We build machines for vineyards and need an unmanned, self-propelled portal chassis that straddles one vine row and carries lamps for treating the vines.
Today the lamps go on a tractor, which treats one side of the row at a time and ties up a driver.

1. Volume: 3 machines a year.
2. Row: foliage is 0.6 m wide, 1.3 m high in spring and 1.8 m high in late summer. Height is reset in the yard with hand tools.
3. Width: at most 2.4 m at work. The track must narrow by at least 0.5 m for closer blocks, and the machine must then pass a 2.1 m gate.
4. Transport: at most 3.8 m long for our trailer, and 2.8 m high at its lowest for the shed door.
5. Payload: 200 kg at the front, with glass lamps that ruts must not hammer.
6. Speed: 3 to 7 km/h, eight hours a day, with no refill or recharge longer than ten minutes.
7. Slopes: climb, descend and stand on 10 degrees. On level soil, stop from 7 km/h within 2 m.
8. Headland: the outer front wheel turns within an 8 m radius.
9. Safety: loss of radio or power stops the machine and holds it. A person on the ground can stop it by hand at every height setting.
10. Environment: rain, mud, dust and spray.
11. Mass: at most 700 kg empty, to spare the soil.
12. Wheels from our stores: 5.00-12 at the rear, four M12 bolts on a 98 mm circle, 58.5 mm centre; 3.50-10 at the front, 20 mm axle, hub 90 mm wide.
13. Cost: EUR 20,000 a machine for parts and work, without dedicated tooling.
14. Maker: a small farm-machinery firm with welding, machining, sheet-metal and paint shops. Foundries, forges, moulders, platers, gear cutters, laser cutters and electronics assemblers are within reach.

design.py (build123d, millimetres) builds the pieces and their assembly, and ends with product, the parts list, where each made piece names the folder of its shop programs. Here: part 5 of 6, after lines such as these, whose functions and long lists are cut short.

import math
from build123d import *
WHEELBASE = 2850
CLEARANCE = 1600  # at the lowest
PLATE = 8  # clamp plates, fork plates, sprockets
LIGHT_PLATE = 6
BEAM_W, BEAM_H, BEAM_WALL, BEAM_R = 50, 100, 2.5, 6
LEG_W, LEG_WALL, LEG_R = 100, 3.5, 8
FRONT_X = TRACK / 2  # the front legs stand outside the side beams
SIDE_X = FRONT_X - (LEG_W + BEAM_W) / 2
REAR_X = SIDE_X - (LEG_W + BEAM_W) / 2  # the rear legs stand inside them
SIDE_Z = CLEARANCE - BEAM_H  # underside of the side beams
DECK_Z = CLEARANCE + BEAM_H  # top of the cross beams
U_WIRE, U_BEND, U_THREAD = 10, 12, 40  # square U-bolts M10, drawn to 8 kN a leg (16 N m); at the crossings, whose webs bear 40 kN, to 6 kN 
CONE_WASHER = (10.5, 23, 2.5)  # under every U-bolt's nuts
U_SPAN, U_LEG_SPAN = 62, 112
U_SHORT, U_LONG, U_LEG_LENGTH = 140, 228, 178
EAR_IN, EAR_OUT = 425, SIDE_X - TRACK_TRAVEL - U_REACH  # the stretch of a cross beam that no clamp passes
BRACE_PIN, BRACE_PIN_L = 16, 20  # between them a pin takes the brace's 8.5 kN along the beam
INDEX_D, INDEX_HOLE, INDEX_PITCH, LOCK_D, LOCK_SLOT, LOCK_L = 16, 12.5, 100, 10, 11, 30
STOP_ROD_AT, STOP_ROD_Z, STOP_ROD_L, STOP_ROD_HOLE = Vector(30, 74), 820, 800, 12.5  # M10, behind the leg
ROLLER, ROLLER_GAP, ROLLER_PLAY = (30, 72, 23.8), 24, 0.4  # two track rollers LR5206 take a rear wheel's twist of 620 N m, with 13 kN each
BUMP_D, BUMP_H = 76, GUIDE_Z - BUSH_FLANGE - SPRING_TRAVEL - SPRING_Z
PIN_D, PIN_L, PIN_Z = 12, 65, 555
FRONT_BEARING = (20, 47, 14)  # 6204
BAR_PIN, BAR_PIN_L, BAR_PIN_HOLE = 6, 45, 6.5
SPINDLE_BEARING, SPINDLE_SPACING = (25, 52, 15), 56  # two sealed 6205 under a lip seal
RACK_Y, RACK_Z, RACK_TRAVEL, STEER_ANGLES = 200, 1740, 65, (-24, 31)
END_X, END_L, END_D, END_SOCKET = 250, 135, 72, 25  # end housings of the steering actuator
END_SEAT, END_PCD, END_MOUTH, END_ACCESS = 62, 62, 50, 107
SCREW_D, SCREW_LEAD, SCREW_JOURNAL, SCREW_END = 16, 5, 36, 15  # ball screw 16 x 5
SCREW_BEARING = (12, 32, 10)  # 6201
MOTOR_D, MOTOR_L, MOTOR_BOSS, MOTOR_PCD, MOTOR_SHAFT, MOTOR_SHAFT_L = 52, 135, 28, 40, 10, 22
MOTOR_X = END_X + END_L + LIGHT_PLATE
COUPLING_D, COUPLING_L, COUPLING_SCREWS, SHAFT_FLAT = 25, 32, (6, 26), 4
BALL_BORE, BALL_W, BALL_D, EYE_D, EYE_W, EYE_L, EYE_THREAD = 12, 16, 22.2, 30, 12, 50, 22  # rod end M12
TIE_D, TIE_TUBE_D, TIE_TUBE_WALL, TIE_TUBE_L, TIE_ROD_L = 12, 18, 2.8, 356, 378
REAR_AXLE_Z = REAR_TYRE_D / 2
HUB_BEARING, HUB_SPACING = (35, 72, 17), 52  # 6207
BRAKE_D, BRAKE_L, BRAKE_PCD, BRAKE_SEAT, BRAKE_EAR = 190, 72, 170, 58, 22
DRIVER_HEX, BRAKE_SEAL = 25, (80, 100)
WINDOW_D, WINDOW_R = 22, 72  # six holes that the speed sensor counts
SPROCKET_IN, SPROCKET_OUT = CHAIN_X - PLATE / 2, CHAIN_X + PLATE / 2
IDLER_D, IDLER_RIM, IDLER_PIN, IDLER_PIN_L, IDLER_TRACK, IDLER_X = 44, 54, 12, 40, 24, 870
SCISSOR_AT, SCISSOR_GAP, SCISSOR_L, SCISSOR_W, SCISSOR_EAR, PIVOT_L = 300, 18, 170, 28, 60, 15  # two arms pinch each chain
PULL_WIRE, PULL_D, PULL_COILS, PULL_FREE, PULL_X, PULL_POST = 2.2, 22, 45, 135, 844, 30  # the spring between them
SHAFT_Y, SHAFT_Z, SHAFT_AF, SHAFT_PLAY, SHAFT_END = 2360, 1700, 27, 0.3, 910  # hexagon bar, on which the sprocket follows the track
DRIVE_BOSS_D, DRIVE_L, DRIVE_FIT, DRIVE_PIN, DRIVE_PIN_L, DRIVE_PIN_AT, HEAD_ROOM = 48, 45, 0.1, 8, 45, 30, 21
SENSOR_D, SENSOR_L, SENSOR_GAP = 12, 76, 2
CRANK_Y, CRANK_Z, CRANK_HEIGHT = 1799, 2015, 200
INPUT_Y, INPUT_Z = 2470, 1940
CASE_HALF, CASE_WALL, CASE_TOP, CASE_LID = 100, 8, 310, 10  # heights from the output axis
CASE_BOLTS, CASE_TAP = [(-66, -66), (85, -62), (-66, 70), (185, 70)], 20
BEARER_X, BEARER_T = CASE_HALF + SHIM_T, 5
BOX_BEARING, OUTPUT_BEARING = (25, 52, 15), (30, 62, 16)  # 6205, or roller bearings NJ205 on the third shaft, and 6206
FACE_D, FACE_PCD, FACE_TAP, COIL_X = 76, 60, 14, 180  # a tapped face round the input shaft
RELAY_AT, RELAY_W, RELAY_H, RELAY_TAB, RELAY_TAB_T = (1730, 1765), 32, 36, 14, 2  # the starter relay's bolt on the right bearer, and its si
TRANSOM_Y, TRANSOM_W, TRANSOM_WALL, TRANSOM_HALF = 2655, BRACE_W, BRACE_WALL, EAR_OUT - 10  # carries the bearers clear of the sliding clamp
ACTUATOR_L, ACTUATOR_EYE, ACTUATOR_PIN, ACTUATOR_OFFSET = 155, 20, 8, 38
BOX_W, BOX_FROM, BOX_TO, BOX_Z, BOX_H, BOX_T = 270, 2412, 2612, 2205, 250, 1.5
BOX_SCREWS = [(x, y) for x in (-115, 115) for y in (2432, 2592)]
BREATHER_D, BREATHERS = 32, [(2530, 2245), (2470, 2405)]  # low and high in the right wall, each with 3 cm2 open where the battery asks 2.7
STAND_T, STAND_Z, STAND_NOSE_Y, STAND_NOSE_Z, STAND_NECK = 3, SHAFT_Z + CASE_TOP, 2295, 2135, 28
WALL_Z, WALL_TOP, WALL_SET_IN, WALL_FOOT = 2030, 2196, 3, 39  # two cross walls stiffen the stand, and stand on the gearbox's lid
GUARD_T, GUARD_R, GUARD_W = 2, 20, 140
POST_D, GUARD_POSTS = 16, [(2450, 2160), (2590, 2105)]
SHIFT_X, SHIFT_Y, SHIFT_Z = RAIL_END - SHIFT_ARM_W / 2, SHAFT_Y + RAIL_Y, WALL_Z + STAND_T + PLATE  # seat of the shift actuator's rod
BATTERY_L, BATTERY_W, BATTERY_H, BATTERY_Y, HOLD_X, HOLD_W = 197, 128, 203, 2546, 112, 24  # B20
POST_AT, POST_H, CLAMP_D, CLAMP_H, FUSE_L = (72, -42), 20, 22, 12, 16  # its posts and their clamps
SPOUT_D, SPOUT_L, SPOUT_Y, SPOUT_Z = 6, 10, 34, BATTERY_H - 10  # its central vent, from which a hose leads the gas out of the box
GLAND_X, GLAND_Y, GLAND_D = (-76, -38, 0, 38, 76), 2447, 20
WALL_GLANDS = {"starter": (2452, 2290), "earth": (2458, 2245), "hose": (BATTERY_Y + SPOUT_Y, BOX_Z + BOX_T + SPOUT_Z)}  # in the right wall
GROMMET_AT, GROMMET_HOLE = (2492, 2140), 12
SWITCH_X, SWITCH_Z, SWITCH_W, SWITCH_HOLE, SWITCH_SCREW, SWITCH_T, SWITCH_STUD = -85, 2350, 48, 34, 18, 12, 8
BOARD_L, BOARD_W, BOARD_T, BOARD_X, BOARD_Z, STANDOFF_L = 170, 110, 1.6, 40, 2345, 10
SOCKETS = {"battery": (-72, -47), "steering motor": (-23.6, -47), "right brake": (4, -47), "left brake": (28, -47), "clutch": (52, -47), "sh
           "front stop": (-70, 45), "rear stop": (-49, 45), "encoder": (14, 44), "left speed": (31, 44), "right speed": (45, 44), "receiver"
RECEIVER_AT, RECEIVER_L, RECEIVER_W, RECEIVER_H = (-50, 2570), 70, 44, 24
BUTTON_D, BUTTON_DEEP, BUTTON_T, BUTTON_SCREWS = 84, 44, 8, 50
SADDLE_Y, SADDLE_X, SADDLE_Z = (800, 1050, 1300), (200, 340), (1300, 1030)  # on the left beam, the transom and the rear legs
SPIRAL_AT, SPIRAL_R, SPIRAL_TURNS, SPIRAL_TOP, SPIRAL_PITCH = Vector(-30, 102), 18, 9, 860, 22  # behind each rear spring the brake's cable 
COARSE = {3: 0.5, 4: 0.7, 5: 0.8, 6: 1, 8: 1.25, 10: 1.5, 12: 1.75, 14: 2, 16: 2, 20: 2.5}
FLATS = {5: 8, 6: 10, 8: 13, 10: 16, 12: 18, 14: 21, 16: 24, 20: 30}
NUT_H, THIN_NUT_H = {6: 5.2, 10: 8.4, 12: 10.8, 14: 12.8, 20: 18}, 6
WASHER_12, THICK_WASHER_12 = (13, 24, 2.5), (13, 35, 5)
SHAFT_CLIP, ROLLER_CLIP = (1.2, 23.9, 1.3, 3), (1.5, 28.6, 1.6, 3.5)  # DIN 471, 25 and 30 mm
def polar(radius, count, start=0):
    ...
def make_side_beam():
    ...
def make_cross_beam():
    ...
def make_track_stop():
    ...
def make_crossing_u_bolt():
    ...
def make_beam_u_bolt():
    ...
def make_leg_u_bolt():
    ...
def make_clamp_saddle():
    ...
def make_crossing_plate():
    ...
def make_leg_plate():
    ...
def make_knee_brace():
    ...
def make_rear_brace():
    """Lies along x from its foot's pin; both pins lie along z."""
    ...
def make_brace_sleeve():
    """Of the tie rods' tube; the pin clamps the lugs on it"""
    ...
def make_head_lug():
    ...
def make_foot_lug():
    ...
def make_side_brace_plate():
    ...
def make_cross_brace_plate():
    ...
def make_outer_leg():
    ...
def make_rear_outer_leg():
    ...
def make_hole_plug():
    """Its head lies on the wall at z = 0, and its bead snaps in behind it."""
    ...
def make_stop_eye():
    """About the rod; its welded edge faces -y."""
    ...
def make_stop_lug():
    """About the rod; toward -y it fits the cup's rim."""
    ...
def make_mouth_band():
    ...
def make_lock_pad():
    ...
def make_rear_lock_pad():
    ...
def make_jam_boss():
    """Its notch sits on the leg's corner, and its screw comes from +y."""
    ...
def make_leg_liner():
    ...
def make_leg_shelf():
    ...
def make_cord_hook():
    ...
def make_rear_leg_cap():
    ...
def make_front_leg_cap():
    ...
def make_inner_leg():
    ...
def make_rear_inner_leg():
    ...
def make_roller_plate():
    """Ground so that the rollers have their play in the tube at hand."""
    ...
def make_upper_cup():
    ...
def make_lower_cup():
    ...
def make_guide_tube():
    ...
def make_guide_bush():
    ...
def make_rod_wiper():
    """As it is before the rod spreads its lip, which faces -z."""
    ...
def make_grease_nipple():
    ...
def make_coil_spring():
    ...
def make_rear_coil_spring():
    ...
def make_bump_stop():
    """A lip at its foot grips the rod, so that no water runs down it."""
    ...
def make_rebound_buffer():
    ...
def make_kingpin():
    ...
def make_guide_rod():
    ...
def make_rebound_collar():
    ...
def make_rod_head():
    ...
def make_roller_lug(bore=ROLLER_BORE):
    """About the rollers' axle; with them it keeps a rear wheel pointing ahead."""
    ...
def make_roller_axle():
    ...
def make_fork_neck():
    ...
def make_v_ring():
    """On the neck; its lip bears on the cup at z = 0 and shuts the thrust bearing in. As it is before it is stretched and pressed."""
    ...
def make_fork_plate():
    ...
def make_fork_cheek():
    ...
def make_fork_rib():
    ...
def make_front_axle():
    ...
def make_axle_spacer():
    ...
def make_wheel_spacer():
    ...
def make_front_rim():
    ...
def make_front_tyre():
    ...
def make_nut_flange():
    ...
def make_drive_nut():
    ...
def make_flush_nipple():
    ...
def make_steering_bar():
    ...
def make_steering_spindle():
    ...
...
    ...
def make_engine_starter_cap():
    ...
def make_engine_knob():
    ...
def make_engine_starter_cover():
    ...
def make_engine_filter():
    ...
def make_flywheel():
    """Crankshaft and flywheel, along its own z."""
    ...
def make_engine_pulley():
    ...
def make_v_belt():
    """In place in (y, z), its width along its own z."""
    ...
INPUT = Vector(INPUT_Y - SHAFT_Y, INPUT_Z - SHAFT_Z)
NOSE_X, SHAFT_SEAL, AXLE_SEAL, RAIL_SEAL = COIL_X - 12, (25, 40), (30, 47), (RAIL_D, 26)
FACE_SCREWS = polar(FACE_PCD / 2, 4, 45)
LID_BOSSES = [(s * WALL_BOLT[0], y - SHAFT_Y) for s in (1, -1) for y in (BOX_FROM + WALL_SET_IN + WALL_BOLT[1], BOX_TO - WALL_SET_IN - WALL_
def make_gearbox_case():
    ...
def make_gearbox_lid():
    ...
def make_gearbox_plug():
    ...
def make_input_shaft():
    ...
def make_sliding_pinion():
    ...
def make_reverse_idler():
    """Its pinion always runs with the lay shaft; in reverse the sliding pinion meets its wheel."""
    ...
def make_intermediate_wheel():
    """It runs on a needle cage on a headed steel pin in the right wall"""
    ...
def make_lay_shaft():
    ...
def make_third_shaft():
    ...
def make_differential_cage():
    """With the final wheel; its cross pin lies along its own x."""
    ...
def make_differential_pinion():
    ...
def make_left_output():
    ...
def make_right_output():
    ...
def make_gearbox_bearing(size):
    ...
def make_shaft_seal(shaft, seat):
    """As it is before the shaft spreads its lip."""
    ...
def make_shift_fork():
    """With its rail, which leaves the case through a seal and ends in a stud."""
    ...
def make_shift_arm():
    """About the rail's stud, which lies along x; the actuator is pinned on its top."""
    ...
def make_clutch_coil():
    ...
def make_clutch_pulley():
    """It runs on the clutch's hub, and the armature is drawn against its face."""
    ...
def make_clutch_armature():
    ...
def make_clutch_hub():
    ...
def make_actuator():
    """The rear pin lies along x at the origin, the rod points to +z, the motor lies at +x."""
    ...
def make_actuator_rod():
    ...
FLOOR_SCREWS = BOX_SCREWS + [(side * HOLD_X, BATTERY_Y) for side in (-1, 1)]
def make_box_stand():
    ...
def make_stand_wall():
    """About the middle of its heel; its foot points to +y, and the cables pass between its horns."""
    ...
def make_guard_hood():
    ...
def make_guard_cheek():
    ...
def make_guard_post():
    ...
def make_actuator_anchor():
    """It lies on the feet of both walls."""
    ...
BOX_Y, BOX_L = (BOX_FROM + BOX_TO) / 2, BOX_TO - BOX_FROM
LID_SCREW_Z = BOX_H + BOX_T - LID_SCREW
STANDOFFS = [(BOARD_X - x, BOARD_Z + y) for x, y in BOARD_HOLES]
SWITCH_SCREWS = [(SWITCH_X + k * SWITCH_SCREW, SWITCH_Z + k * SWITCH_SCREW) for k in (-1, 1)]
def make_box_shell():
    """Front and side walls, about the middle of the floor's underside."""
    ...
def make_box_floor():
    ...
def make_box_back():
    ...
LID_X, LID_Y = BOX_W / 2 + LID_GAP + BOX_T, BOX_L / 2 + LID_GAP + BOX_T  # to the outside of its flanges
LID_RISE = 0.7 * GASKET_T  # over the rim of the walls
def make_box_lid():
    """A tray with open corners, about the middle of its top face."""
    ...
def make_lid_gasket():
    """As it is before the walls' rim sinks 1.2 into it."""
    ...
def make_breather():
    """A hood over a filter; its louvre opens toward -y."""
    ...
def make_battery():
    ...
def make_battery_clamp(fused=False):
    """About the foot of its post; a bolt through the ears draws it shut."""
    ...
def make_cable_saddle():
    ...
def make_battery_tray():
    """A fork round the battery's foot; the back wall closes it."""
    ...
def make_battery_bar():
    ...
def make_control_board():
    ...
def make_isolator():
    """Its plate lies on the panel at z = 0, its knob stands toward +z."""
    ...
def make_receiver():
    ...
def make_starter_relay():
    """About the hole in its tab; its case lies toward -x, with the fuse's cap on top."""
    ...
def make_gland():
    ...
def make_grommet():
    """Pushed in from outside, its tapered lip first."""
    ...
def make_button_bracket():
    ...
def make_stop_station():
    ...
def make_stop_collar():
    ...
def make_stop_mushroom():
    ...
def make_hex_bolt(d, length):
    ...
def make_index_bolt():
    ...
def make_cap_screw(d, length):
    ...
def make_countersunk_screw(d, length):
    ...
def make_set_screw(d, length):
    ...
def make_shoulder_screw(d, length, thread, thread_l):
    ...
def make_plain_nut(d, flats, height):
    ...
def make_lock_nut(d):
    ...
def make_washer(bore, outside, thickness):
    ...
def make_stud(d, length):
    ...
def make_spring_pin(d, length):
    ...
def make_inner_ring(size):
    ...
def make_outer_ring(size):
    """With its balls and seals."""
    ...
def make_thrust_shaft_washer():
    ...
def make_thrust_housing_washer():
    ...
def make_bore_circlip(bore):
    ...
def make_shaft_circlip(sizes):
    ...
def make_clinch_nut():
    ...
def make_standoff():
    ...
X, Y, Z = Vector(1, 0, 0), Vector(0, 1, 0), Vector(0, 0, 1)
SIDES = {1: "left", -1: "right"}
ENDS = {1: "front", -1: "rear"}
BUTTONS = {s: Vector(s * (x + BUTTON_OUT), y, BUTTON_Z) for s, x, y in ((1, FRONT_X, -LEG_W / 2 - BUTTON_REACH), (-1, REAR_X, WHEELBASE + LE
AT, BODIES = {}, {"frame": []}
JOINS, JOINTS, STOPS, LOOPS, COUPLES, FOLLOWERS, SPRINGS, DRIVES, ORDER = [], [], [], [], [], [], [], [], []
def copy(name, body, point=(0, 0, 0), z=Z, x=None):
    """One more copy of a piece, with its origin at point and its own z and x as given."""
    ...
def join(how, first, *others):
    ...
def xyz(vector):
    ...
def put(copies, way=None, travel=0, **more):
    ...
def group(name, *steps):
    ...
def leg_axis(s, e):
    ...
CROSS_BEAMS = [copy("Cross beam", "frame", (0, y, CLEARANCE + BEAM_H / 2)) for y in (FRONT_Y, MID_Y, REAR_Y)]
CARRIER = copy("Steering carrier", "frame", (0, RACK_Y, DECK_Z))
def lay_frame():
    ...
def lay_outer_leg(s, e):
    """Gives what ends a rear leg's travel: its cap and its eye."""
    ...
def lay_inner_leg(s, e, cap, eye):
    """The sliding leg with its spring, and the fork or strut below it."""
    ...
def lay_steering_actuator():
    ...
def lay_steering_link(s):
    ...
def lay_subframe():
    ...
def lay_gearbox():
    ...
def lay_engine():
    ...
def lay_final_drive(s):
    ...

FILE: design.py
# ---------------------------------------------------------------- stand, shift actuator, control box and stop buttons
def lay_stand():
    stand, side = copy("Box stand", "frame"), BOX_W / 2
    walls = [copy("Stand wall", "frame", (0, y, WALL_Z), Z, x) for y, x in ((BOX_FROM + WALL_SET_IN, X), (BOX_TO - WALL_SET_IN, -X))]
    pivot = Vector(SHIFT_X + ACTUATOR_L, SHIFT_Y, SHIFT_Z)
    anchor = copy("Actuator anchor", "frame", (pivot.X, BOX_Y, SHIFT_Z - PLATE))
    actuator = [copy(name, body, pivot + Z * (ACTUATOR_EYE / 2), -X, Z) for name, body in (("Actuator", "frame"), ("Actuator rod", "shift fork"))]
    pins = [copy("Shoulder screw 8x20", "frame", pivot), copy("Shoulder screw 8x20", "shift fork", pivot - X * ACTUATOR_L)]
    receiver = copy("Radio receiver", "frame", (*RECEIVER_AT, BOX_Z - STAND_T), -Z, Y)
    posts = [copy("Guard post", "frame", (side, y, z), X) for y, z in GUARD_POSTS]
    post_bolts = [[copy("Bolt M6x16", "frame", (x, y, z), way) for y, z in GUARD_POSTS] for x, way in ((side - STAND_T, -X), (side + GUARD_W, X))]
    grommet = copy("Grommet", "frame", (side - STAND_T / 2, *GROMMET_AT), X)
    feet = [copy("Bolt M8x16", "frame", (x, SHAFT_Y + y, WALL_Z + STAND_T)) for x, y in LID_BOSSES]
    hood, cheek = copy("Guard hood", "frame", (side, 0, 0)), copy("Guard cheek", "frame", (side + GUARD_W - GUARD_T, 0, 0), X)
    join("weld", stand, *walls)
    join("weld", anchor, *walls)
    join("glue", stand, receiver)
    join("snap", stand, grommet)
    join("weld", hood, cheek)
    fitted = group("stand", put(anchor), put(walls[0], -Y, 40), put(walls[1], Y, 40), put(stand, Z, 200), put(grommet, X, 10), put(receiver, path=[[0, 0, -30], [0, 120, 0]]),
                   put(posts, X, 20), put(post_bolts[0], path=[[-100, 0, 0], [0, 200, 0]]), put(actuator, path=[[-26, 0, 0], [0, 0, -150]]), put(pins[0], path=[[0, 0, 60], [0, 120, 0]]))
    ORDER.extend([put(fitted, Z, 80), put(feet, Z, 200), put(pins[1], path=[[0, 0, 100], [100, 0, 0], [0, 120, 0]]), put(group("guard", put(hood), put(cheek, X, 20)), X, GUARD_W + 20), put(post_bolts[1], X, 30)])
    DRIVES.append({"joint": "shift", "by": actuator, "rated": 500, "peak": 500, "speed": 20, "brake": True})


def lay_control_box():
    floor = BOX_Z + BOX_T
    shell = copy("Box shell", "frame", (0, BOX_Y, BOX_Z))
    bottom, back = copy("Box floor", "frame", (0, BOX_Y, BOX_Z)), copy("Box back", "frame", (0, BOX_TO, floor), -Y)
    clinch = [copy("Clinch nut M5", "frame", (s * (BOX_W / 2 - BOX_T), BOX_Y, BOX_Z + LID_SCREW_Z), X * -s) for s in SIDES]
    standoffs = [copy("Standoff M3x10", "frame", (x, BOX_FROM, z), Y) for x, z in STANDOFFS]
    board = copy("Control board", "frame", (BOARD_X, BOX_FROM + STANDOFF_L, BOARD_Z), Y, -X)
    board_screws = [copy("Cap screw M3x6", "frame", (x, BOX_FROM + STANDOFF_L + BOARD_T, z), Y) for x, z in STANDOFFS]
    switch = copy("Battery isolator", "frame", (SWITCH_X, BOX_FROM, SWITCH_Z), -Y)
    switch_screws = [copy("Cap screw M5x12", "frame", (x, BOX_FROM + BOX_T, z), Y) for x, z in SWITCH_SCREWS]
    glands = [copy("Cable gland", "frame", (x, GLAND_Y, BOX_Z), -Z) for x in GLAND_X]
    gland_nuts = [copy("Gland nut", "frame", (x, GLAND_Y, floor)) for x in GLAND_X]
    in_wall = [("Breather", "Breather nut", at) for at in BREATHERS] + [("Cable gland", "Gland nut", at) for at in WALL_GLANDS.values()]
    outside = [copy(name, "frame", (-BOX_W / 2, *at), -X) for name, nut, at in in_wall]
    inside = [copy(nut, "frame", (BOX_T - BOX_W / 2, *at), X) for name, nut, at in in_wall]
    join("weld", shell, bottom, back)
    join("weld", bottom, back)
    join("press", shell, *clinch, *standoffs)
    box = group("control box", put(shell), put(clinch[0], path=[[-20, 0, 0], [0, 0, 30]]), put(clinch[1], path=[[20, 0, 0], [0, 0, 30]]), put(standoffs, -Y, 20), put(bottom, -Z, 20), put(back, Y, 20), put(glands, -Z, 20), put(gland_nuts, Z, 20),
                put(outside, -X, 20), put(inside, path=[[15, 0, 0], [0, 0, BOX_H]]), put(switch, -Y, 60), put(switch_screws, path=[[0, 60, 0], [0, 0, 150]]))
    tray = copy("Battery tray", "frame", (0, BATTERY_Y, floor))
    bolts = [copy("Bolt M6x20", "frame", (x, y, floor + LIGHT_PLATE)) if y > BATTERY_Y else copy("Bolt M6x16", "frame", (x, y, floor)) for x, y in BOX_SCREWS]
    nuts = [copy("Lock nut M6", "frame", (x, y, BOX_Z - STAND_T), -Z) for x, y in FLOOR_SCREWS]
    battery, top = copy("Battery", "frame", (0, BATTERY_Y, floor)), floor + BATTERY_H
    bar = copy("Battery bar", "frame", (0, BATTERY_Y, top))
    rods = [copy("Stud M6x240", "frame", (s * HOLD_X, BATTERY_Y, top + LIGHT_PLATE + 10)) for s in SIDES]
    rod_nuts = [copy("Lock nut M6", "frame", (s * HOLD_X, BATTERY_Y, top + LIGHT_PLATE)) for s in SIDES]
    lid = copy("Box lid", "frame", (0, BOX_Y, BOX_Z + BOX_H + BOX_T + LID_RISE))
    lid_screws = [copy("Cap screw M5x10", "frame", (s * LID_X, BOX_Y, BOX_Z + LID_SCREW_Z), X * s) for s in SIDES]
    clamps = [copy(name, "frame", (s * POST_AT[0], BATTERY_Y + POST_AT[1], top)) for name, s in (("Fused battery clamp", -1), ("Battery clamp", 1))]
    gasket = copy("Lid gasket", "frame", (0, BOX_Y, BOX_Z + BOX_H + LID_RISE))
    join("clamp", battery, *clamps)
    join("glue", lid, gasket)
    nut_steps = [put(nut, path=[[0, 0, -30], [-math.copysign(50, x), 0, 0], [0, 120 if y > BOX_Y else -50, 0]]) for nut, (x, y) in zip(nuts, FLOOR_SCREWS)]  # between the walls' horns
    hold = group("battery hold-down", put(bar), put(rods, -Z, 40), put(rod_nuts, Z, 20))
    ORDER.extend([put(box, Z, 50), put(tray, Z, BOX_H), put(bolts, Z, 30), *nut_steps[:4], put(board, path=[[0, 15, 0], [0, 0, 180]]), put(board_screws, Y, 15), put(battery, Z, BOX_H + 10),
                  put(hold, Z, BOX_H + 30), *nut_steps[4:], put(clamps, Z, 60), put(group("lid", put(lid), put(gasket, -Z, 40)), Z, 40),
                  put(lid_screws[0], X, 20), put(lid_screws[1], -X, 20)])

    for body, back, out in (("left side", BUTTONS[1], X), ("right side", BUTTONS[-1], -X)):
        station = [copy(f"Stop {name}", body, back + out * (BUTTON_T + x), out, Z) for name, x in (("station", 0), ("collar", BUTTON_DEEP), ("mushroom", BUTTON_DEEP + 11))]
        screws = [copy("Cap screw M5x20", body, back + Z * (k * BUTTON_SCREWS / 2), -out) for k in (-1, 1)]
        ORDER.extend([put(station, out, 30), put(screws, -out, 30)])


def lay_saddles():
    on_beam = [copy("Cable saddle", "left side", (SIDE_X, y, CLEARANCE)) for y in SADDLE_Y]
    on_transom = [copy("Cable saddle", "frame", (s * x, TRANSOM_Y, DECK_Z), Z, Y) for s in SIDES for x in SADDLE_X]
    on_legs = {s: [copy("Cable saddle", f"{side} side", (s * REAR_X, WHEELBASE + LEG_W / 2, z), Y) for z in SADDLE_Z] for s, side in SIDES.items()}
    beside_beam = copy("Cable saddle", "left side", (SIDE_X + BEAM_W / 2, 280, SIDE_Z + BEAM_H / 2), X, Z)  # these two hold the left stop button's cable
    on_front_leg = copy("Cable saddle", "left side", (FRONT_X, -LEG_W / 2, SADDLE_Z[0]), -Y)
    join("glue", "Side beam-1", *on_beam, beside_beam)
    join("glue", "Outer leg-1", on_front_leg)
    join("glue", "Rear outer leg-1", *on_legs[1])
    join("glue", "Rear outer leg-2", *on_legs[-1])
    join("glue", "Transom-1", *on_transom)
    ORDER.extend([put(on_beam + on_transom, Z, 20), put(on_legs[1] + on_legs[-1], Y, 20), put(beside_beam, X, 20), put(on_front_leg, -Y, 20)])  # over the laid cables

# ---------------------------------------------------------------- cables
def cable(d, finish, *way):
    """Straight runs with round corners; a body's name in the way carries the points after it."""
    body, corners = "frame", []
    for item in way:
        body, corners = (item, corners) if isinstance(item, str) else (body, corners + [(body, Vector(item))])
    runs = [b - a for (_, a), (_, b) in zip(corners, corners[1:])]
    through = [(*corners[0], runs[0])]
    for (body, at), before, after in zip(corners[1:], runs, runs[1:]):
        cut = 3.1 * d * math.tan(math.radians(before.get_angle(after)) / 2) + 1
        through += [(body, at - before.normalized() * cut, before), (body, at + after.normalized() * cut, after)]
    through.append((*corners[-1], runs[-1]))
    return {"d": d, "finish": finish, "through": [[body, xyz(at), xyz(heading.normalized())] for body, at, heading in through]}


def socket(name, along=0, height=12):
    x, y = SOCKETS[name]
    return Vector(BOARD_X - x - along, BOX_FROM + STANDOFF_L + BOARD_T + height, BOARD_Z + y)


def out_of_box(plug, layer, gland, dx, dy, down_to):
    """From a socket, down in front of the battery and out through a gland."""
    x, y = GLAND_X[gland] + dx, GLAND_Y + dy
    return [plug, (plug.X, layer, plug.Z), (x, y, BOX_Z + 26), (x, y, down_to)]


def lay_cables():
    post_x, post_y, post_z, stud_y = POST_AT[0], BATTERY_Y + POST_AT[1], BOX_Z + BOX_T + BATTERY_H + POST_H / 2, BOX_FROM + 40
    plus, minus, grommet_y, grommet_z = socket("battery", 7.2, 16), socket("battery", 0, 16), *GROMMET_AT
    black, red = "black rubber", "red rubber"

    def to_left_beam(x, lane, z):
        """Down the gearbox's front, under the engine, along the middle cross beam, and forward on the left beam."""
        return [(x, 2335, 2125), (x, 2335, 1865), (x, 2215, 1780), (x, 1660, 1725), (x, 1515, 1725), (x, 1515, z), (200, 1535, z), (EAR_OUT - 30, 1535, z),
                "left side", (lane - 50, 1470, 1625), (lane, 1380, 1605), (lane, 720, 1605), (lane, 650, 1626), (lane, 480, 1626)]

    def to_transom(s, x, lane):
        """Down behind the gearbox, and out along the transom; its three lanes lie 7 apart."""
        behind, along = BOX_TO + 18 + 8 * lane, TRANSOM_Y + 7 * lane
        return [(x, behind, 2125), (x, behind, 1800), (s * 125, behind, 1800), (s * 150, along, DECK_Z + 4), (s * (380 - 8 * lane), along, DECK_Z + 4)]

    def to_sensor(s, x):
        sensor = s * (SPROCKET_IN - SENSOR_GAP - SENSOR_L)
        return [*to_transom(s, x, -1), (s * 430, 2600, DECK_Z + 4), f"{SIDES[s]} side", (sensor - s * 30, 2540, SHAFT_Z - WINDOW_R), (sensor - s * 30, SHAFT_Y, SHAFT_Z - WINDOW_R),
                (sensor, SHAFT_Y, SHAFT_Z - WINDOW_R)]

    def to_rear_leg(s, x, lane):
        """Over the rear cross beam, and down the leg's rear face."""
        down, leg_y = s * REAR_X + 7 * lane, WHEELBASE + LEG_W / 2
        return [*to_transom(s, x, lane), (s * (395 - 8 * lane), 2700, 1725), (s * (405 - 8 * lane), 2820, 1725), f"{SIDES[s]} side", (s * 640, leg_y + 40 + 7 * lane, 1690),
                (down, leg_y + 18, 1640), (down, leg_y + 18, 1450), (down, leg_y + 4, 1380)]

    def to_brake(s, x):
        axis, entry = leg_axis(s, -1), Vector(0, 1, 1).normalized()
        corners = [axis + SPIRAL_AT + Vector(at) for at in polar(SPIRAL_R * math.sqrt(2), 4, 135)]
        spiral = [corners[k % 4] + Z * (SPIRAL_TOP - k * SPIRAL_PITCH / 4) for k in range(4 * SPIRAL_TURNS + 1)]
        magnet = Vector(s * (BRAKE_X + 16), WHEELBASE, REAR_AXLE_Z) + entry * (BRAKE_D / 2)
        return [*to_rear_leg(s, x, 1), axis + Vector(7, LEG_W / 2 + 4, SADDLE_Z[1] - 20), spiral[0] + Z * 90, *spiral[:-1], f"rear {SIDES[s]} strut", spiral[-1], spiral[-1] - Z * 120,
                magnet + entry * 60, magnet]

    def to_solenoid(k):
        """From the starter relay: its feed, from the solenoid's battery stud, and the trigger wire."""
        y, z = starter_y + k * 14, RELAY_AT[1] + k * 6
        return [(relay_x, RELAY_AT[0] - RELAY_TAB - RELAY_W, z), (-160, y, z), (-160, y, starter_z + 10), (-60, y, starter_z + 10)]

    motor_end, starter_y, starter_z = MOTOR_X + MOTOR_L, CRANK_Y + STARTER_AT[1], CRANK_Z + SOLENOID_Z
    fuse_y, motor_z, relay_x = post_y - CLAMP_D / 2 - FUSE_L, SHIFT_Z + ACTUATOR_EYE / 2 + ACTUATOR_OFFSET, -BEARER_X - BEARER_T - RELAY_H / 2
    heavy, light, upper, lower = SWITCH_X - SWITCH_STUD, SWITCH_X + SWITCH_STUD, SWITCH_Z + SWITCH_STUD + 4, SWITCH_Z - SWITCH_STUD  # the isolator's two poles
    feed, earth, hose = WALL_GLANDS.values()
    return [
        cable(10, red, (-post_x - 5, fuse_y, post_z), (heavy, stud_y - 8, post_z), (heavy, stud_y - 2, upper)),
        cable(4.5, red, (-post_x + 5, fuse_y, post_z), (light, stud_y, post_z), (light, stud_y, upper)),
        cable(10, red, (heavy, stud_y, lower - 4), (heavy, *feed), (-215, *feed), (-165, 2230, 1822), (-115, 2120, 1822), (-115, 1640, 1822), (-146, starter_y, 1900),
              (-146, starter_y, starter_z), (-60, starter_y, starter_z)),
        cable(10, black, (post_x, post_y - CLAMP_D / 2, post_z), (50, 2474, post_z - 6), (-20, 2477, 2330), (-60, *earth), (-198, *earth), (-130, 2230, 1870), (-72, 2120, 1870), (-72, CRANK_Y + 190, 1870)),
        cable(8, "white rubber", (-BATTERY_L / 2 - SPOUT_L, *hose), (-195, *hose), (-195, hose[0], BOX_Z - 50)),  # the battery's vent hose
        cable(4.5, red, *to_solenoid(1)),
        cable(4.5, black, *to_solenoid(-1)),
        cable(4.5, red, (light, stud_y + 4, lower), (light, 2477, lower), (plus.X, 2477, plus.Z), plus),
        cable(4.5, black, (post_x + CLAMP_D / 2, post_y, post_z), (124, post_y, post_z), (124, 2462, post_z), (minus.X, 2462, minus.Z), minus),
        cable(7.5, black, *out_of_box(socket("steering motor", 3.6, 16), 2476, 3, 2.5, 0, 2125), *to_left_beam(GLAND_X[3] + 2.5, SIDE_X - 6.5, 1650), (770, 400, 1640),
              "frame", (motor_end + 70, RACK_Y, RACK_Z - 8), (motor_end, RACK_Y, RACK_Z - 8)),
        cable(4.5, black, *out_of_box(socket("encoder", 3.75, 7), 2454, 3, -4, 0, 2125), *to_left_beam(GLAND_X[3] - 4, SIDE_X + 0.5, 1640), (780, 400, 1650),
              "frame", (motor_end + 70, RACK_Y, RACK_Z + 8), (motor_end, RACK_Y, RACK_Z + 8)),
        cable(5.5, "#d8d6d0 rubber", *out_of_box(socket("front stop", 6.25, 7), 2457, 4, 3.6, 0, 2125), *to_left_beam(GLAND_X[4] + 3.6, SIDE_X + 6.5, 1660),
              (SIDE_X + 43, 420, 1626), (SIDE_X + 30, 340, 1550), (SIDE_X + 30, 220, 1550), (SIDE_X + 43, 180, 1550), (SIDE_X + 43, 70, 1550),  # beside the beam, under the cross beam
              (FRONT_X + 56, 70, 1550), (FRONT_X + 56, -70, 1550), (FRONT_X, -70, 1440), (FRONT_X, -55, 1380), (FRONT_X, -55, 1220), BUTTONS[1] + Vector(30, 26, 33)),  # round the leg and down its front
        cable(5.5, black, *out_of_box(socket("rear stop", 6.25, 7), 2461, 1, 4, 0, 2125), *to_rear_leg(-1, GLAND_X[1] + 4, 0), (-REAR_X, WHEELBASE + LEG_W / 2 + 4, 1220), BUTTONS[-1] + Vector(-30, -26, 33)),
        cable(4, black, *out_of_box(socket("left speed", 2.5, 7), 2450, 4, 0, 4.4, 2125), *to_sensor(1, GLAND_X[4])),
        cable(4, black, *out_of_box(socket("right speed", 2.5, 7), 2450, 2, -3.8, 0, 2125), *to_sensor(-1, GLAND_X[2] - 3.8)),
        cable(5, black, *out_of_box(socket("clutch", 2.5), 2466, 4, -3.4, 0, grommet_z), (GLAND_X[4] - 3.4, grommet_y, grommet_z), (COIL_X + 5, grommet_y, grommet_z), (COIL_X + 5, grommet_y, INPUT_Z + 72)),
        cable(6, black, *out_of_box(socket("shift", 10), 2462, 2, 0, -3.8, 2112), (-100, 2480, 2112), (-100, SHIFT_Y, motor_z), (SHIFT_X + ACTUATOR_L - 102, SHIFT_Y, motor_z)),
        cable(5, black, *out_of_box(socket("left brake", 2.5), 2458, 2, 3.4, 2, 2125), *to_brake(1, GLAND_X[2] + 3.4)),
        cable(5, black, *out_of_box(socket("right brake", 2.5), 2458, 1, -3.4, 2, 2125), *to_brake(-1, GLAND_X[1] - 3.4)),
        cable(8, black, *out_of_box(socket("engine", 22.9), 2470, 0, 2.5, 0, 2105), (-105, 2290, CRANK_Z + 30), (-105, CRANK_Y + 245, CRANK_Z + 30)),
        cable(4, black, *out_of_box(socket("engine", 12.7), 2464, 0, -4.4, 0, 2125), (-88, 2395, 2125), (-115, 2335, 2125), (-115, 2335, 1860), (relay_x, 2200, RELAY_AT[1] + 13),
              (relay_x, RELAY_AT[0] - RELAY_TAB, RELAY_AT[1] + 13)),
        cable(4.5, black, *out_of_box(socket("receiver", 7.5, 7), 2448, 1, 0, -4.4, 2155), (RECEIVER_AT[0], 2490, 2155), (RECEIVER_AT[0], 2510, BOX_Z - STAND_T - RECEIVER_H / 2),
              (RECEIVER_AT[0], RECEIVER_AT[1] - RECEIVER_L / 2, BOX_Z - STAND_T - RECEIVER_H / 2)),
    ]


def lay_out():
    lay_frame()
    for e in ENDS:
        for s in SIDES:
            lay_inner_leg(s, e, *lay_outer_leg(s, e))
    lay_steering_actuator()
    for s in SIDES:
        lay_steering_link(s)
    lay_subframe()
    lay_gearbox()
    lay_engine()
    for s in SIDES:
        lay_final_drive(s)
    lay_stand()
    lay_control_box()
    lay_saddles()


# ================================================================ materials, finishes and bought units
S235, S355, C45, ALLOY, SHEET, ALUMINIUM = "mild steel S235", "structural steel S355", "steel C45", "alloy steel 42CrMo4", "steel DC01", "aluminium 6061-T6"
WEAR_STEEL, STAINLESS = "wear steel 450 HB", "stainless steel 304"
GREY, BLACK, DARK = "#7f8da0 paint", "#242426 paint", "#3a3e42 paint"
RED, RIM_RED, SPRING_RED, OXIDE_RED = "#d9432e paint", "#d3182a paint", "#a82a38 paint", "#97302c paint"
ORANGE, YELLOW = "#ea5a2a paint", "#e3b21a paint"
ZINC, DARK_ZINC, BRIGHT = "zinc steel", "blackened steel", "steel"
ENGINE = "single-cylinder diesel engine 7 kW at 2400 rpm, anticlockwise on its flywheel, water-cooled, with 12 V 1.2 kW starter and its solenoid, alternator 350 W, lamp, stop solenoid and governor actuator"
GEARBOX = "forward-neutral-reverse transaxle gearbox with differential, 21.1 : 1 forward, 1000 N m, with keyed input"
BRAKE = "sealed spring-applied brake with three discs, 400 N m, 12 V 50 W, hexagon bore 66, with release screws"
CLUTCH = "electromagnetic pulley clutch 100 N m 12 V 50 W, spring-released, two grooves B 200"
TRACK_ROLLER = "sealed track roller LR5206, 30 x 72 x 23.8, 17 kN"
ACTUATOR = "electric linear actuator 12 V 3 A, 500 N, 20 mm/s, stroke 50, with potentiometer"
STEERING_MOTOR = "planetary gear motor 52 mm, 12 V 80 W, 1.1 N m at 480 rpm, with encoder"
BALL_SCREW = "ball screw and nut 16 x 5, ends machined"
ROD_END = "rod end with tapped shank M12, 19 kN"
FLANGE_UNIT = "oval flanged bearing unit UCFL208"
THRUST_BEARING = "thrust bearing 51110, 27 kN"
FRONT_WHEEL, REAR_WHEEL = "wheel with pneumatic tyre 3.50-10", "wheel with lugged pneumatic tyre 5.00-12"
STOP_BUTTON = "emergency stop button in its box, two break contacts 12 V 10 A, with reset button"


def made(folder, finish, material=S235, **more):
    return {"folder": folder, "material": material, "finish": finish, **more}


def bought(name, finish, material, grams, **more):
    return {"bought": name, "finish": finish, "material": material, "grams": grams, **more}


def thread(outside, d, start, end, pitch=None):
    return {"male": outside, "d": d, "pitch": pitch or COARSE[d], "from": xyz(start), "to": xyz(end)}


def male(d, start, end, pitch=None):
    return thread(True, d, Z * start, Z * end, pitch)


def tapped(d, places, start, end, pitch=None):
    return [thread(False, d, (x, y, start), (x, y, end), pitch) for x, y in places]


def u_threads(span, length):
    return [thread(True, U_WIRE, (k * span / 2, 0, -length), (k * span / 2, 0, U_THREAD - length)) for k in (-1, 1)]


CASE_THREADS = [thread(False, 12, (s * CASE_HALF, y, z), (s * (CASE_HALF - CASE_TAP), y, z)) for s in SIDES for y, z in CASE_BOLTS]
CASE_THREADS += [thread(False, 6, (COIL_X, INPUT.X + y, INPUT.Y + z), (COIL_X - FACE_TAP, INPUT.X + y, INPUT.Y + z)) for y, z in FACE_SCREWS]

if __name__ == "__main__":
    lay_out()
    assembly = Compound(children=[
        *(AT["Side beam"] * make_side_beam()),  # Side beam
        *(AT["Cross beam"] * make_cross_beam()),  # Cross beam
        *(AT["Track stop"] * make_track_stop()),  # Track stop
        *(AT["Crossing U-bolt"] * make_crossing_u_bolt()),  # Crossing U-bolt
        *(AT["Beam U-bolt"] * make_beam_u_bolt()),  # Beam U-bolt
        *(AT["Leg U-bolt"] * make_leg_u_bolt()),  # Leg U-bolt
        *(AT["Clamp saddle"] * make_clamp_saddle()),  # Clamp saddle
        *(AT["Crossing plate"] * make_crossing_plate()),  # Crossing plate
        *(AT["Leg plate"] * make_leg_plate()),  # Leg plate
        *(AT["Knee brace"] * make_knee_brace()),  # Knee brace
        *(AT["Rear brace"] * make_rear_brace()),  # Rear brace
        *(AT["Brace sleeve"] * make_brace_sleeve()),  # Brace sleeve
        *(AT["Head lug"] * make_head_lug()),  # Head lug
        *(AT["Foot lug"] * make_foot_lug()),  # Foot lug
        *(AT["Outer leg"] * make_outer_leg()),  # Outer leg
        *(AT["Rear outer leg"] * make_rear_outer_leg()),  # Rear outer leg
        *(AT["Hole plug"] * make_hole_plug()),  # Hole plug
        *(AT["Leg shelf"] * make_leg_shelf()),  # Leg shelf
        *(AT["Side brace plate"] * make_side_brace_plate()),  # Side brace plate
        *(AT["Cross brace plate"] * make_cross_brace_plate()),  # Cross brace plate
        *(AT["Cord hook"] * make_cord_hook()),  # Cord hook
        *(AT["Mouth band"] * make_mouth_band()),  # Mouth band
        *(AT["Lock pad"] * make_lock_pad()),  # Lock pad
        *(AT["Rear lock pad"] * make_rear_lock_pad()),  # Rear lock pad
        *(AT["Stop eye"] * make_stop_eye()),  # Stop eye
        *(AT["Stop lug"] * make_stop_lug()),  # Stop lug
        *(AT["Jam boss"] * make_jam_boss()),  # Jam boss
        *(AT["Leg liner"] * make_leg_liner()),  # Leg liner
        *(AT["Front leg cap"] * make_front_leg_cap()),  # Front leg cap
        *(AT["Rear leg cap"] * make_rear_leg_cap()),  # Rear leg cap
        *(AT["Inner leg"] * make_inner_leg()),  # Inner leg
        *(AT["Rear inner leg"] * make_rear_inner_leg()),  # Rear inner leg
        *(AT["Roller plate"] * make_roller_plate()),  # Roller plate
        *(AT["Upper spring cup"] * make_upper_cup()),  # Upper spring cup
        *(AT["Lower spring cup"] * make_lower_cup()),  # Lower spring cup
        *(AT["Guide tube"] * make_guide_tube()),  # Guide tube
        *(AT["Guide bush"] * make_guide_bush()),  # Guide bush
        *(AT["Rod wiper"] * make_rod_wiper()),  # Rod wiper
        *(AT["Grease nipple"] * make_grease_nipple()),  # Grease nipple
        *(AT["Coil spring"] * make_coil_spring()),  # Coil spring
        *(AT["Rear coil spring"] * make_rear_coil_spring()),  # Rear coil spring
        *(AT["Bump stop"] * make_bump_stop()),  # Bump stop
        *(AT["Rebound buffer"] * make_rebound_buffer()),  # Rebound buffer
        *(AT["Kingpin"] * make_kingpin()),  # Kingpin
        *(AT["Guide rod"] * make_guide_rod()),  # Guide rod
        *(AT["Rebound collar"] * make_rebound_collar()),  # Rebound collar
        *(AT["Rod head"] * make_rod_head()),  # Rod head
        *(AT["Roller lug"] * make_roller_lug()),  # Roller lug
        *(AT["Roller axle"] * make_roller_axle()),  # Roller axle
        *(AT["Fork neck"] * make_fork_neck()),  # Fork neck
        *(AT["V-ring"] * make_v_ring()),  # V-ring
        *(AT["Fork plate"] * make_fork_plate()),  # Fork plate
        *(AT["Fork cheek"] * make_fork_cheek()),  # Fork cheek
        *(AT["Fork rib"] * make_fork_rib()),  # Fork rib
        *(AT["Front axle"] * make_front_axle()),  # Front axle
        *(AT["Axle spacer"] * make_axle_spacer()),  # Axle spacer
        *(AT["Wheel spacer"] * make_wheel_spacer()),  # Wheel spacer
        *(AT["Front rim"] * make_front_rim()),  # Front rim
        *(AT["Front tyre"] * make_front_tyre()),  # Front tyre
        *(AT["Nut flange"] * make_nut_flange()),  # Nut flange
        *(AT["Drive nut"] * make_drive_nut()),  # Drive nut
        *(AT["Flush grease nipple"] * make_flush_nipple()),  # Flush grease nipple
        *(AT["Steering bar"] * make_steering_bar()),  # Steering bar
        *(AT["Steering spindle"] * make_steering_spindle()),  # Steering spindle
        *(AT["Spindle housing"] * make_spindle_housing()),  # Spindle housing
        *(AT["Spindle seal"] * make_shaft_seal(*SPINDLE_BEARING[:2])),  # Spindle seal
        *(AT["Spindle spacer"] * make_spindle_spacer()),  # Spindle spacer
        *(AT["Steering arm"] * make_steering_arm()),  # Steering arm
        *(AT["Steering carrier"] * make_steering_carrier()),  # Steering carrier
        *(AT["End housing"] * make_end_housing()),  # End housing
        *(AT["Barrel"] * make_barrel()),  # Barrel
        *(AT["Slot sleeve"] * make_slot_sleeve()),  # Slot sleeve
        *(AT["Wiper cuff"] * make_wiper_cuff()),  # Wiper cuff
        *(AT["Carriage"] * make_carriage()),  # Carriage
        *(AT["Motor plate"] * make_motor_plate()),  # Motor plate
        *(AT["End cover"] * make_end_cover()),  # End cover
        *(AT["Ball screw"] * make_ball_screw()),  # Ball screw
        *(AT["Ball nut"] * make_ball_nut()),  # Ball nut
        *(AT["Shaft coupling"] * make_coupling()),  # Shaft coupling
        *(AT["Steering motor"] * make_steering_motor()),  # Steering motor
        *(AT["Steering motor shaft"] * make_steering_motor_shaft()),  # Steering motor shaft
        *(AT["Ball spacer"] * make_ball_spacer()),  # Ball spacer
        *(AT["Rod end"] * make_rod_end()),  # Rod end
        *(AT["Rod end ball"] * make_rod_end_ball()),  # Rod end ball
        *(AT["Tie plug"] * make_tie_plug()),  # Tie plug
        *(AT["Tie tube"] * make_tie_tube()),  # Tie tube
        *(AT["Tie collar"] * make_tie_collar()),  # Tie collar
        *(AT["Tie rod"] * make_tie_rod()),  # Tie rod
        *(AT["Strut"] * make_strut()),  # Strut
        *(AT["Strut flange"] * make_strut_flange()),  # Strut flange
        *(AT["Axle flange"] * make_axle_flange()),  # Axle flange
        *(AT["Stub axle"] * make_stub_axle()),  # Stub axle
        *(AT["Wheel hub"] * make_wheel_hub()),  # Wheel hub
        *(AT["Inner spacer"] * make_inner_spacer()),  # Inner spacer
        *(AT["Outer spacer"] * make_outer_spacer()),  # Outer spacer
        *(AT["Hub washer"] * make_hub_washer()),  # Hub washer
        *(AT["Brake"] * make_brake()),  # Brake
        *(AT["Brake seal"] * make_shaft_seal(*BRAKE_SEAL)),  # Brake seal
        *(AT["Brake rotor"] * make_brake_rotor()),  # Brake rotor
        *(AT["Brake driver"] * make_brake_driver()),  # Brake driver
        *(AT["Rear rim"] * make_rear_rim()),  # Rear rim
        *(AT["Rear tyre"] * make_rear_tyre()),  # Rear tyre
        *(AT["Sprocket"] * make_sprocket()),  # Sprocket
        *(AT["Leg chain"] * make_leg_chain()),  # Leg chain
        *(AT["Idler roller"] * make_idler_roller()),  # Idler roller
        *(AT["Idler arm"] * make_idler_arm()),  # Idler arm
        *(AT["Idler tab"] * make_idler_tab()),  # Idler tab
        *(AT["Scissor arm"] * make_scissor_arm()),  # Scissor arm
        *(AT["Tension spring"] * make_tension_spring()),  # Tension spring
        *(AT["Upper shaft"] * make_upper_shaft()),  # Upper shaft
        *(AT["Flex disc"] * make_flex_disc()),  # Flex disc
        *(AT["Shaft flange"] * make_shaft_flange()),  # Shaft flange
        *(AT["Sprocket hub"] * make_sprocket_hub()),  # Sprocket hub
        *(AT["Upright sole"] * make_upright_sole()),  # Upright sole
        *(AT["Bearing upright"] * make_bearing_upright()),  # Bearing upright
        *(AT["Flange bearing unit"] * make_flange_unit()),  # Flange bearing unit
        *(AT["Flange bearing insert"] * make_flange_unit_ring()),  # Flange bearing insert
        *(AT["Speed sensor"] * make_speed_sensor()),  # Speed sensor
        *(AT["Bearer"] * make_bearer()),  # Bearer
        *(AT["Bearer shim"] * make_bearer_shim()),  # Bearer shim
        *(AT["Engine bed"] * make_engine_bed()),  # Engine bed
        *(AT["Subframe foot"] * make_subframe_foot()),  # Subframe foot
        *(AT["Transom"] * make_transom()),  # Transom
        *(AT["Transom ear"] * make_transom_ear()),  # Transom ear
        *(AT["Engine block"] * make_engine_block()),  # Engine block
        *(AT["Engine tank"] * make_engine_tank()),  # Engine tank
        *(AT["Engine hood"] * make_engine_hood()),  # Engine hood
        *(AT["Engine panel"] * make_engine_panel()),  # Engine panel
        *(AT["Engine lamp"] * make_engine_lamp()),  # Engine lamp
        *(AT["Engine starter"] * make_engine_starter()),  # Engine starter
        *(AT["Engine starter cover"] * make_engine_starter_cover()),  # Engine starter cover
        *(AT["Engine starter cap"] * make_engine_starter_cap()),  # Engine starter cap
        *(AT["Engine knob"] * make_engine_knob()),  # Engine knob
        *(AT["Engine filter"] * make_engine_filter()),  # Engine filter
        *(AT["Flywheel"] * make_flywheel()),  # Flywheel
        *(AT["Engine pulley"] * make_engine_pulley()),  # Engine pulley
        *(AT["V-belt"] * make_v_belt()),  # V-belt
        *(AT["Gearbox case"] * make_gearbox_case()),  # Gearbox case
        *(AT["Gearbox lid"] * make_gearbox_lid()),  # Gearbox lid
        *(AT["Gearbox plug"] * make_gearbox_plug()),  # Gearbox plug
        *(AT["Input shaft"] * make_input_shaft()),  # Input shaft
        *(AT["Sliding pinion"] * make_sliding_pinion()),  # Sliding pinion
        *(AT["Reverse idler"] * make_reverse_idler()),  # Reverse idler
        *(AT["Lay shaft"] * make_lay_shaft()),  # Lay shaft
        *(AT["Intermediate wheel"] * make_intermediate_wheel()),  # Intermediate wheel
        *(AT["Third shaft"] * make_third_shaft()),  # Third shaft
        *(AT["Differential cage"] * make_differential_cage()),  # Differential cage
        *(AT["Differential pinion"] * make_differential_pinion()),  # Differential pinion
        *(AT["Left output shaft"] * make_left_output()),  # Left output shaft
        *(AT["Right output shaft"] * make_right_output()),  # Right output shaft
        *(AT["Gearbox bearing 6205"] * make_gearbox_bearing(BOX_BEARING)),  # Gearbox bearing 6205
        *(AT["Gearbox bearing NJ205"] * make_gearbox_bearing(BOX_BEARING)),  # Gearbox bearing NJ205
        *(AT["Gearbox bearing 6206"] * make_gearbox_bearing(OUTPUT_BEARING)),  # Gearbox bearing 6206
        *(AT["Gearbox seal"] * make_shaft_seal(*AXLE_SEAL)),  # Gearbox seal
        *(AT["Gearbox shaft seal"] * make_shaft_seal(*SHAFT_SEAL)),  # Gearbox shaft seal
        *(AT["Gearbox rail seal"] * make_shaft_seal(*RAIL_SEAL)),  # Gearbox rail seal
        *(AT["Shift fork"] * make_shift_fork()),  # Shift fork
        *(AT["Shift arm"] * make_shift_arm()),  # Shift arm
        *(AT["Clutch coil"] * make_clutch_coil()),  # Clutch coil
        *(AT["Clutch pulley"] * make_clutch_pulley()),  # Clutch pulley
        *(AT["Clutch armature"] * make_clutch_armature()),  # Clutch armature
        *(AT["Clutch hub"] * make_clutch_hub()),  # Clutch hub
        *(AT["Actuator"] * make_actuator()),  # Actuator
        *(AT["Actuator rod"] * make_actuator_rod()),  # Actuator rod
        *(AT["Box stand"] * make_box_stand()),  # Box stand
        *(AT["Stand wall"] * make_stand_wall()),  # Stand wall
        *(AT["Guard hood"] * make_guard_hood()),  # Guard hood
        *(AT["Guard cheek"] * make_guard_cheek()),  # Guard cheek
        *(AT["Guard post"] * make_guard_post()),  # Guard post
        *(AT["Actuator anchor"] * make_actuator_anchor()),  # Actuator anchor
        *(AT["Box shell"] * make_box_shell()),  # Box shell
        *(AT["Box floor"] * make_box_floor()),  # Box floor
        *(AT["Box back"] * make_box_back()),  # Box back
        *(AT["Box lid"] * make_box_lid()),  # Box lid
        *(AT["Lid gasket"] * make_lid_gasket()),  # Lid gasket
        *(AT["Breather"] * make_breather()),  # Breather
        *(AT["Breather nut"] * make_plain_nut(BREATHER_D, 38, THIN_NUT_H)),  # Breather nut
        *(AT["Battery"] * make_battery()),  # Battery
        *(AT["Battery clamp"] * make_battery_clamp()),  # Battery clamp
        *(AT["Fused battery clamp"] * make_battery_clamp(fused=True)),  # Fused battery clamp
        *(AT["Cable saddle"] * make_cable_saddle()),  # Cable saddle
        *(AT["Battery tray"] * make_battery_tray()),  # Battery tray
        *(AT["Battery bar"] * make_battery_bar()),  # Battery bar
        *(AT["Control board"] * make_control_board()),  # Control board
        *(AT["Battery isolator"] * make_isolator()),  # Battery isolator
        *(AT["Radio receiver"] * make_receiver()),  # Radio receiver
        *(AT["Starter relay"] * make_starter_relay()),  # Starter relay
        *(AT["Cable gland"] * make_gland()),  # Cable gland
        *(AT["Gland nut"] * make_plain_nut(GLAND_D, 26, THIN_NUT_H)),  # Gland nut
        *(AT["Grommet"] * make_grommet()),  # Grommet
        *(AT["Leg button bracket"] * make_button_bracket()),  # Leg button bracket
        *(AT["Stop station"] * make_stop_station()),  # Stop station
        *(AT["Stop collar"] * make_stop_collar()),  # Stop collar
        *(AT["Stop mushroom"] * make_stop_mushroom()),  # Stop mushroom
        *(AT["Bearing 6204 inner ring"] * make_inner_ring(FRONT_BEARING)),  # Bearing 6204 inner ring
        *(AT["Bearing 6204 outer ring"] * make_outer_ring(FRONT_BEARING)),  # Bearing 6204 outer ring
        *(AT["Bearing 6201 inner ring"] * make_inner_ring(SCREW_BEARING)),  # Bearing 6201 inner ring
        *(AT["Bearing 6201 outer ring"] * make_outer_ring(SCREW_BEARING)),  # Bearing 6201 outer ring
        *(AT["Bearing 6207 inner ring"] * make_inner_ring(HUB_BEARING)),  # Bearing 6207 inner ring
        *(AT["Bearing 6207 outer ring"] * make_outer_ring(HUB_BEARING)),  # Bearing 6207 outer ring
        *(AT["Bearing 6205 inner ring"] * make_inner_ring(SPINDLE_BEARING)),  # Bearing 6205 inner ring
        *(AT["Bearing 6205 outer ring"] * make_outer_ring(SPINDLE_BEARING)),  # Bearing 6205 outer ring
        *(AT["Bearing LR5206 inner ring"] * make_inner_ring(ROLLER)),  # Bearing LR5206 inner ring
        *(AT["Bearing LR5206 outer ring"] * make_outer_ring(ROLLER)),  # Bearing LR5206 outer ring
        *(AT["Thrust bearing shaft washer"] * make_thrust_shaft_washer()),  # Thrust bearing shaft washer
        *(AT["Thrust bearing housing washer"] * make_thrust_housing_washer()),  # Thrust bearing housing washer
        *(AT["Bore circlip 32"] * make_bore_circlip(32)),  # Bore circlip 32
        *(AT["Bore circlip 52"] * make_bore_circlip(52)),  # Bore circlip 52
        *(AT["Bore circlip 72"] * make_bore_circlip(72)),  # Bore circlip 72
        *(AT["Shaft circlip 25"] * make_shaft_circlip(SHAFT_CLIP)),  # Shaft circlip 25
        *(AT["Shaft circlip 30"] * make_shaft_circlip(ROLLER_CLIP)),  # Shaft circlip 30
        *(AT["Spring pin"] * make_spring_pin(PIN_D, PIN_L)),  # Spring pin

        *(AT["Spring pin 6x45"] * make_spring_pin(BAR_PIN, BAR_PIN_L)),  # Spring pin 6x45
        *(AT["Spring pin 8x45"] * make_spring_pin(DRIVE_PIN, DRIVE_PIN_L)),  # Spring pin 8x45
        *(AT["Spring pin 16x20"] * make_spring_pin(BRACE_PIN, BRACE_PIN_L)),  # Spring pin 16x20
        *(AT["Bolt M6x16"] * make_hex_bolt(6, 16)),  # Bolt M6x16
        *(AT["Bolt M6x20"] * make_hex_bolt(6, 20)),  # Bolt M6x20
        *(AT["Bolt M8x16"] * make_hex_bolt(8, 16)),  # Bolt M8x16
        *(AT["Bolt M8x20"] * make_hex_bolt(8, 20)),  # Bolt M8x20
        *(AT["Bolt M8x25"] * make_hex_bolt(8, 25)),  # Bolt M8x25
        *(AT["Bolt M10x25"] * make_hex_bolt(10, 25)),  # Bolt M10x25
        *(AT["Bolt M10x30"] * make_hex_bolt(10, 30)),  # Bolt M10x30
        *(AT["Bolt M12x20"] * make_hex_bolt(12, 20)),  # Bolt M12x20
        *(AT["Bolt M12x25"] * make_hex_bolt(12, 25)),  # Bolt M12x25
        *(AT["Bolt M12x60"] * make_hex_bolt(12, 60)),  # Bolt M12x60
        *(AT["Bolt M12x80"] * make_hex_bolt(12, 80)),  # Bolt M12x80
        *(AT["Bolt M14x45"] * make_hex_bolt(14, 45)),  # Bolt M14x45
        *(AT["Bolt M16x30"] * make_index_bolt()),  # Bolt M16x30
        *(AT["Cap screw M3x6"] * make_cap_screw(3, 6)),  # Cap screw M3x6
        *(AT["Cap screw M5x10"] * make_cap_screw(5, 10)),  # Cap screw M5x10
        *(AT["Cap screw M5x12"] * make_cap_screw(5, 12)),  # Cap screw M5x12
        *(AT["Cap screw M5x16"] * make_cap_screw(5, 16)),  # Cap screw M5x16
        *(AT["Cap screw M5x20"] * make_cap_screw(5, 20)),  # Cap screw M5x20
        *(AT["Cap screw M6x16"] * make_cap_screw(6, 16)),  # Cap screw M6x16
        *(AT["Cap screw M8x70"] * make_cap_screw(8, 70)),  # Cap screw M8x70
        *(AT["Cap screw M10x40"] * make_cap_screw(10, 40)),  # Cap screw M10x40
        *(AT["Cap screw M12x40"] * make_cap_screw(12, 40)),  # Cap screw M12x40
        *(AT["Countersunk screw M10x25"] * make_countersunk_screw(10, 25)),  # Countersunk screw M10x25
        *(AT["Set screw M5x8"] * make_set_screw(5, 8)),  # Set screw M5x8
        *(AT["Set screw M6x8"] * make_set_screw(6, 8)),  # Set screw M6x8
        *(AT["Set screw M8x10"] * make_set_screw(8, 10)),  # Set screw M8x10
        *(AT["Shoulder screw 8x20"] * make_shoulder_screw(ACTUATOR_PIN, ACTUATOR_EYE, 6, 11)),  # Shoulder screw 8x20
        *(AT["Shoulder screw 8x30"] * make_shoulder_screw(ACTUATOR_PIN, PULL_POST, 6, 11)),  # Shoulder screw 8x30
        *(AT["Shoulder screw 12x15"] * make_shoulder_screw(IDLER_PIN, PIVOT_L, 10, 16)),  # Shoulder screw 12x15
        *(AT["Shoulder screw 12x40"] * make_shoulder_screw(IDLER_PIN, IDLER_PIN_L, 10, 16)),  # Shoulder screw 12x40
        *(AT["Lock nut M6"] * make_lock_nut(6)),  # Lock nut M6
        *(AT["Lock nut M10"] * make_lock_nut(10)),  # Lock nut M10
        *(AT["Lock nut M12"] * make_lock_nut(12)),  # Lock nut M12
        *(AT["Lock nut M14"] * make_lock_nut(14)),  # Lock nut M14
        *(AT["Lock nut M20"] * make_lock_nut(20)),  # Lock nut M20
        *(AT["Thin nut M10"] * make_plain_nut(10, FLATS[10], 5)),  # Thin nut M10
        *(AT["Thin nut M12"] * make_plain_nut(12, FLATS[12], THIN_NUT_H)),  # Thin nut M12
        *(AT["Thin nut M12x1"] * make_plain_nut(12, FLATS[12], THIN_NUT_H)),  # Thin nut M12x1
        *(AT["Washer M12"] * make_washer(*WASHER_12)),  # Washer M12
        *(AT["Conical washer M10"] * make_washer(*CONE_WASHER)),  # Conical washer M10
        *(AT["Thick washer M12"] * make_washer(*THICK_WASHER_12)),  # Thick washer M12
        *(AT["Stud M6x240"] * make_stud(6, 240)),  # Stud M6x240
        *(AT["Stud M10x800"] * make_stud(LOCK_D, STOP_ROD_L)),  # Stud M10x800
        *(AT["Clinch nut M5"] * make_clinch_nut()),  # Clinch nut M5
        *(AT["Standoff M3x10"] * make_standoff()),  # Standoff M3x10
    ])

    product = {
        "name": "High-clearance portal field robot",
        "yearly": 3,
        "pieces": {
            "Side beam": made("side_beam", GREY, S355),
            "Cross beam": made("cross_beam", GREY, S355),
            "Track stop": made("track_stop", GREY),
            "Crossing U-bolt": made("crossing_u_bolt", DARK_ZINC, S355, threads=[*u_threads(U_SPAN, U_LONG)]),
            "Beam U-bolt": made("beam_u_bolt", DARK_ZINC, S355, threads=[*u_threads(U_SPAN, U_SHORT)]),
            "Leg U-bolt": made("leg_u_bolt", DARK_ZINC, S355, threads=[*u_threads(U_LEG_SPAN, U_LEG_LENGTH)]),
            "Clamp saddle": made("clamp_saddle", GREY, S355),
            "Crossing plate": made("crossing_plate", GREY, S355),
            "Leg plate": made("leg_plate", BLACK, S355),
            "Knee brace": made("knee_brace", BLACK),
            "Rear brace": made("rear_brace", BLACK),
            "Brace sleeve": made("brace_sleeve", BLACK),
            "Head lug": made("head_lug", BLACK),
            "Foot lug": made("foot_lug", BLACK),
            "Outer leg": made("outer_leg", BLACK, S355),
            "Rear outer leg": made("rear_outer_leg", BLACK, S355),
            "Hole plug": bought("snap-in hole plug, hole 12.5, panel 3.5", "black plastic", "PE", 0.5),
            "Leg shelf": made("leg_shelf", BLACK),
            "Side brace plate": made("side_brace_plate", BLACK, S355),
            "Cross brace plate": made("cross_brace_plate", BLACK, S355),
            "Cord hook": made("cord_hook", BLACK, S355),
            "Mouth band": made("mouth_band", GREY),
            "Lock pad": made("lock_pad", BLACK),
            "Rear lock pad": made("rear_lock_pad", BLACK),
            "Stop eye": made("stop_eye", BLACK),
            "Stop lug": made("stop_lug", GREY),
            "Jam boss": made("jam_boss", BLACK),
            "Leg liner": made("leg_liner", "stainless steel", STAINLESS),
            "Front leg cap": made("front_leg_cap", BLACK),
            "Rear leg cap": made("rear_leg_cap", BLACK),
            "Inner leg": made("inner_leg", GREY, S355),
            "Rear inner leg": made("rear_inner_leg", GREY, S355),
            "Roller plate": made("roller_plate", BRIGHT, WEAR_STEEL),
            "Upper spring cup": made("upper_cup", GREY, S355),
            "Lower spring cup": made("lower_cup", GREY),
            "Guide tube": made("guide_tube", GREY, S355),
            "Guide bush": made("guide_bush", "bronze", "phosphor bronze"),
            "Rod wiper": bought("rod wiper 50 x 58 x 6", "black rubber", "rubber NBR", 4),
            "Grease nipple": bought("grease nipple DIN 71412 A M6 x 1", ZINC, "steel", 3, threads=[male(6, 0, -5.5)]),
            "Coil spring": made("coil_spring", SPRING_RED, "spring steel"),
            "Rear coil spring": made("rear_coil_spring", SPRING_RED, "spring steel"),
            "Bump stop": bought(f"rubber bump stop, ring 50 x {BUMP_D} x {BUMP_H}", "black rubber", "rubber", 130),
            "Rebound buffer": bought("rubber buffer ring 51 x 66 x 6", "black rubber", "rubber NBR", 9),
            "Kingpin": made("kingpin", "chrome", S355),
            "Guide rod": made("guide_rod", "chrome", S355),
            "Rebound collar": made("rebound_collar", BRIGHT),
            "Rod head": made("rod_head", BRIGHT),
            "Roller lug": made("roller_lug", BRIGHT, S355),
            "Roller axle": made("roller_axle", BRIGHT, ALLOY),
            "Fork neck": made("fork_neck", GREY),
            "V-ring": bought("V-ring seal VA 85", "black rubber", "rubber NBR", 12),
            "Fork plate": made("fork_plate", GREY, S355),
            "Fork cheek": made("fork_cheek", GREY, S355),
            "Fork rib": made("fork_rib", GREY, S355),
            "Front axle": made("front_axle", BRIGHT, C45),
            "Axle spacer": made("axle_spacer", ZINC),
            "Wheel spacer": made("wheel_spacer", BRIGHT),
            "Front rim": bought(FRONT_WHEEL, RIM_RED, "steel", 2400),
            "Front tyre": bought(FRONT_WHEEL, "black rubber", "rubber", 2600),
            "Nut flange": made("nut_flange", BRIGHT, S355),
            "Drive nut": made("drive_nut", "bronze", "phosphor bronze"),
            "Flush grease nipple": bought("flush grease nipple DIN 3405 A M6 x 1", ZINC, "steel", 2, threads=[male(6, 0, -5.5)]),
            "Steering bar": made("steering_bar", "chrome", S355),
            "Steering spindle": made("steering_spindle", BLACK, ALLOY),
            "Spindle housing": made("spindle_housing", BLACK),
            "Spindle seal": bought("rotary shaft seal with dust lip DIN 3760 AS 25 x 52 x 7", "black rubber", "rubber NBR", 20),
            "Spindle spacer": made("spindle_spacer", BRIGHT),
            "Steering arm": made("steering_arm", BLACK, S355),
            "Steering carrier": made("steering_carrier", GREY),
            "End housing": made("end_housing", YELLOW, ALUMINIUM),
            "Barrel": made("barrel", BLACK),
            "Slot sleeve": made("slot_sleeve", BLACK, ALUMINIUM),
            "Wiper cuff": bought("fork dust wiper 56 x 60 x 16", "black rubber", "rubber NBR", 6),
            "Carriage": made("carriage", "bronze", "phosphor bronze"),
            "Motor plate": made("motor_plate", BLACK),
            "End cover": made("end_cover", YELLOW),
            "Ball screw": bought(BALL_SCREW, "steel", "steel", 1030, threads=[male(12, END_X + END_SEAT + SCREW_JOURNAL, END_X + END_SEAT + 2 * SCREW_BEARING[2] - 1, 1)]),
            "Ball nut": bought(BALL_SCREW, "steel", "steel", 200),
            "Shaft coupling": bought("jaw coupling 25 x 32, bores 10, 9 N m", "aluminium", "aluminium", 35, threads=[thread(False, 5, (-COUPLING_D / 2, 0, z), (-MOTOR_SHAFT / 2, 0, z)) for z in COUPLING_SCREWS]),
            "Steering motor": bought(STEERING_MOTOR, BLACK, "steel", 1350, threads=tapped(5, MOTOR_SCREWS, 0, 10)),
            "Steering motor shaft": bought(STEERING_MOTOR, "steel", "steel", 30),
            "Ball spacer": made("ball_spacer", ZINC),
            "Rod end": bought(ROD_END, ZINC, "steel", 81, threads=tapped(TIE_D, [(0, 0)], EYE_L, EYE_L - EYE_THREAD)),
            "Rod end ball": bought(ROD_END, "steel", "steel", 26),
            "Tie plug": made("tie_plug", BLACK),
            "Tie tube": made("tie_tube", BLACK, S355),
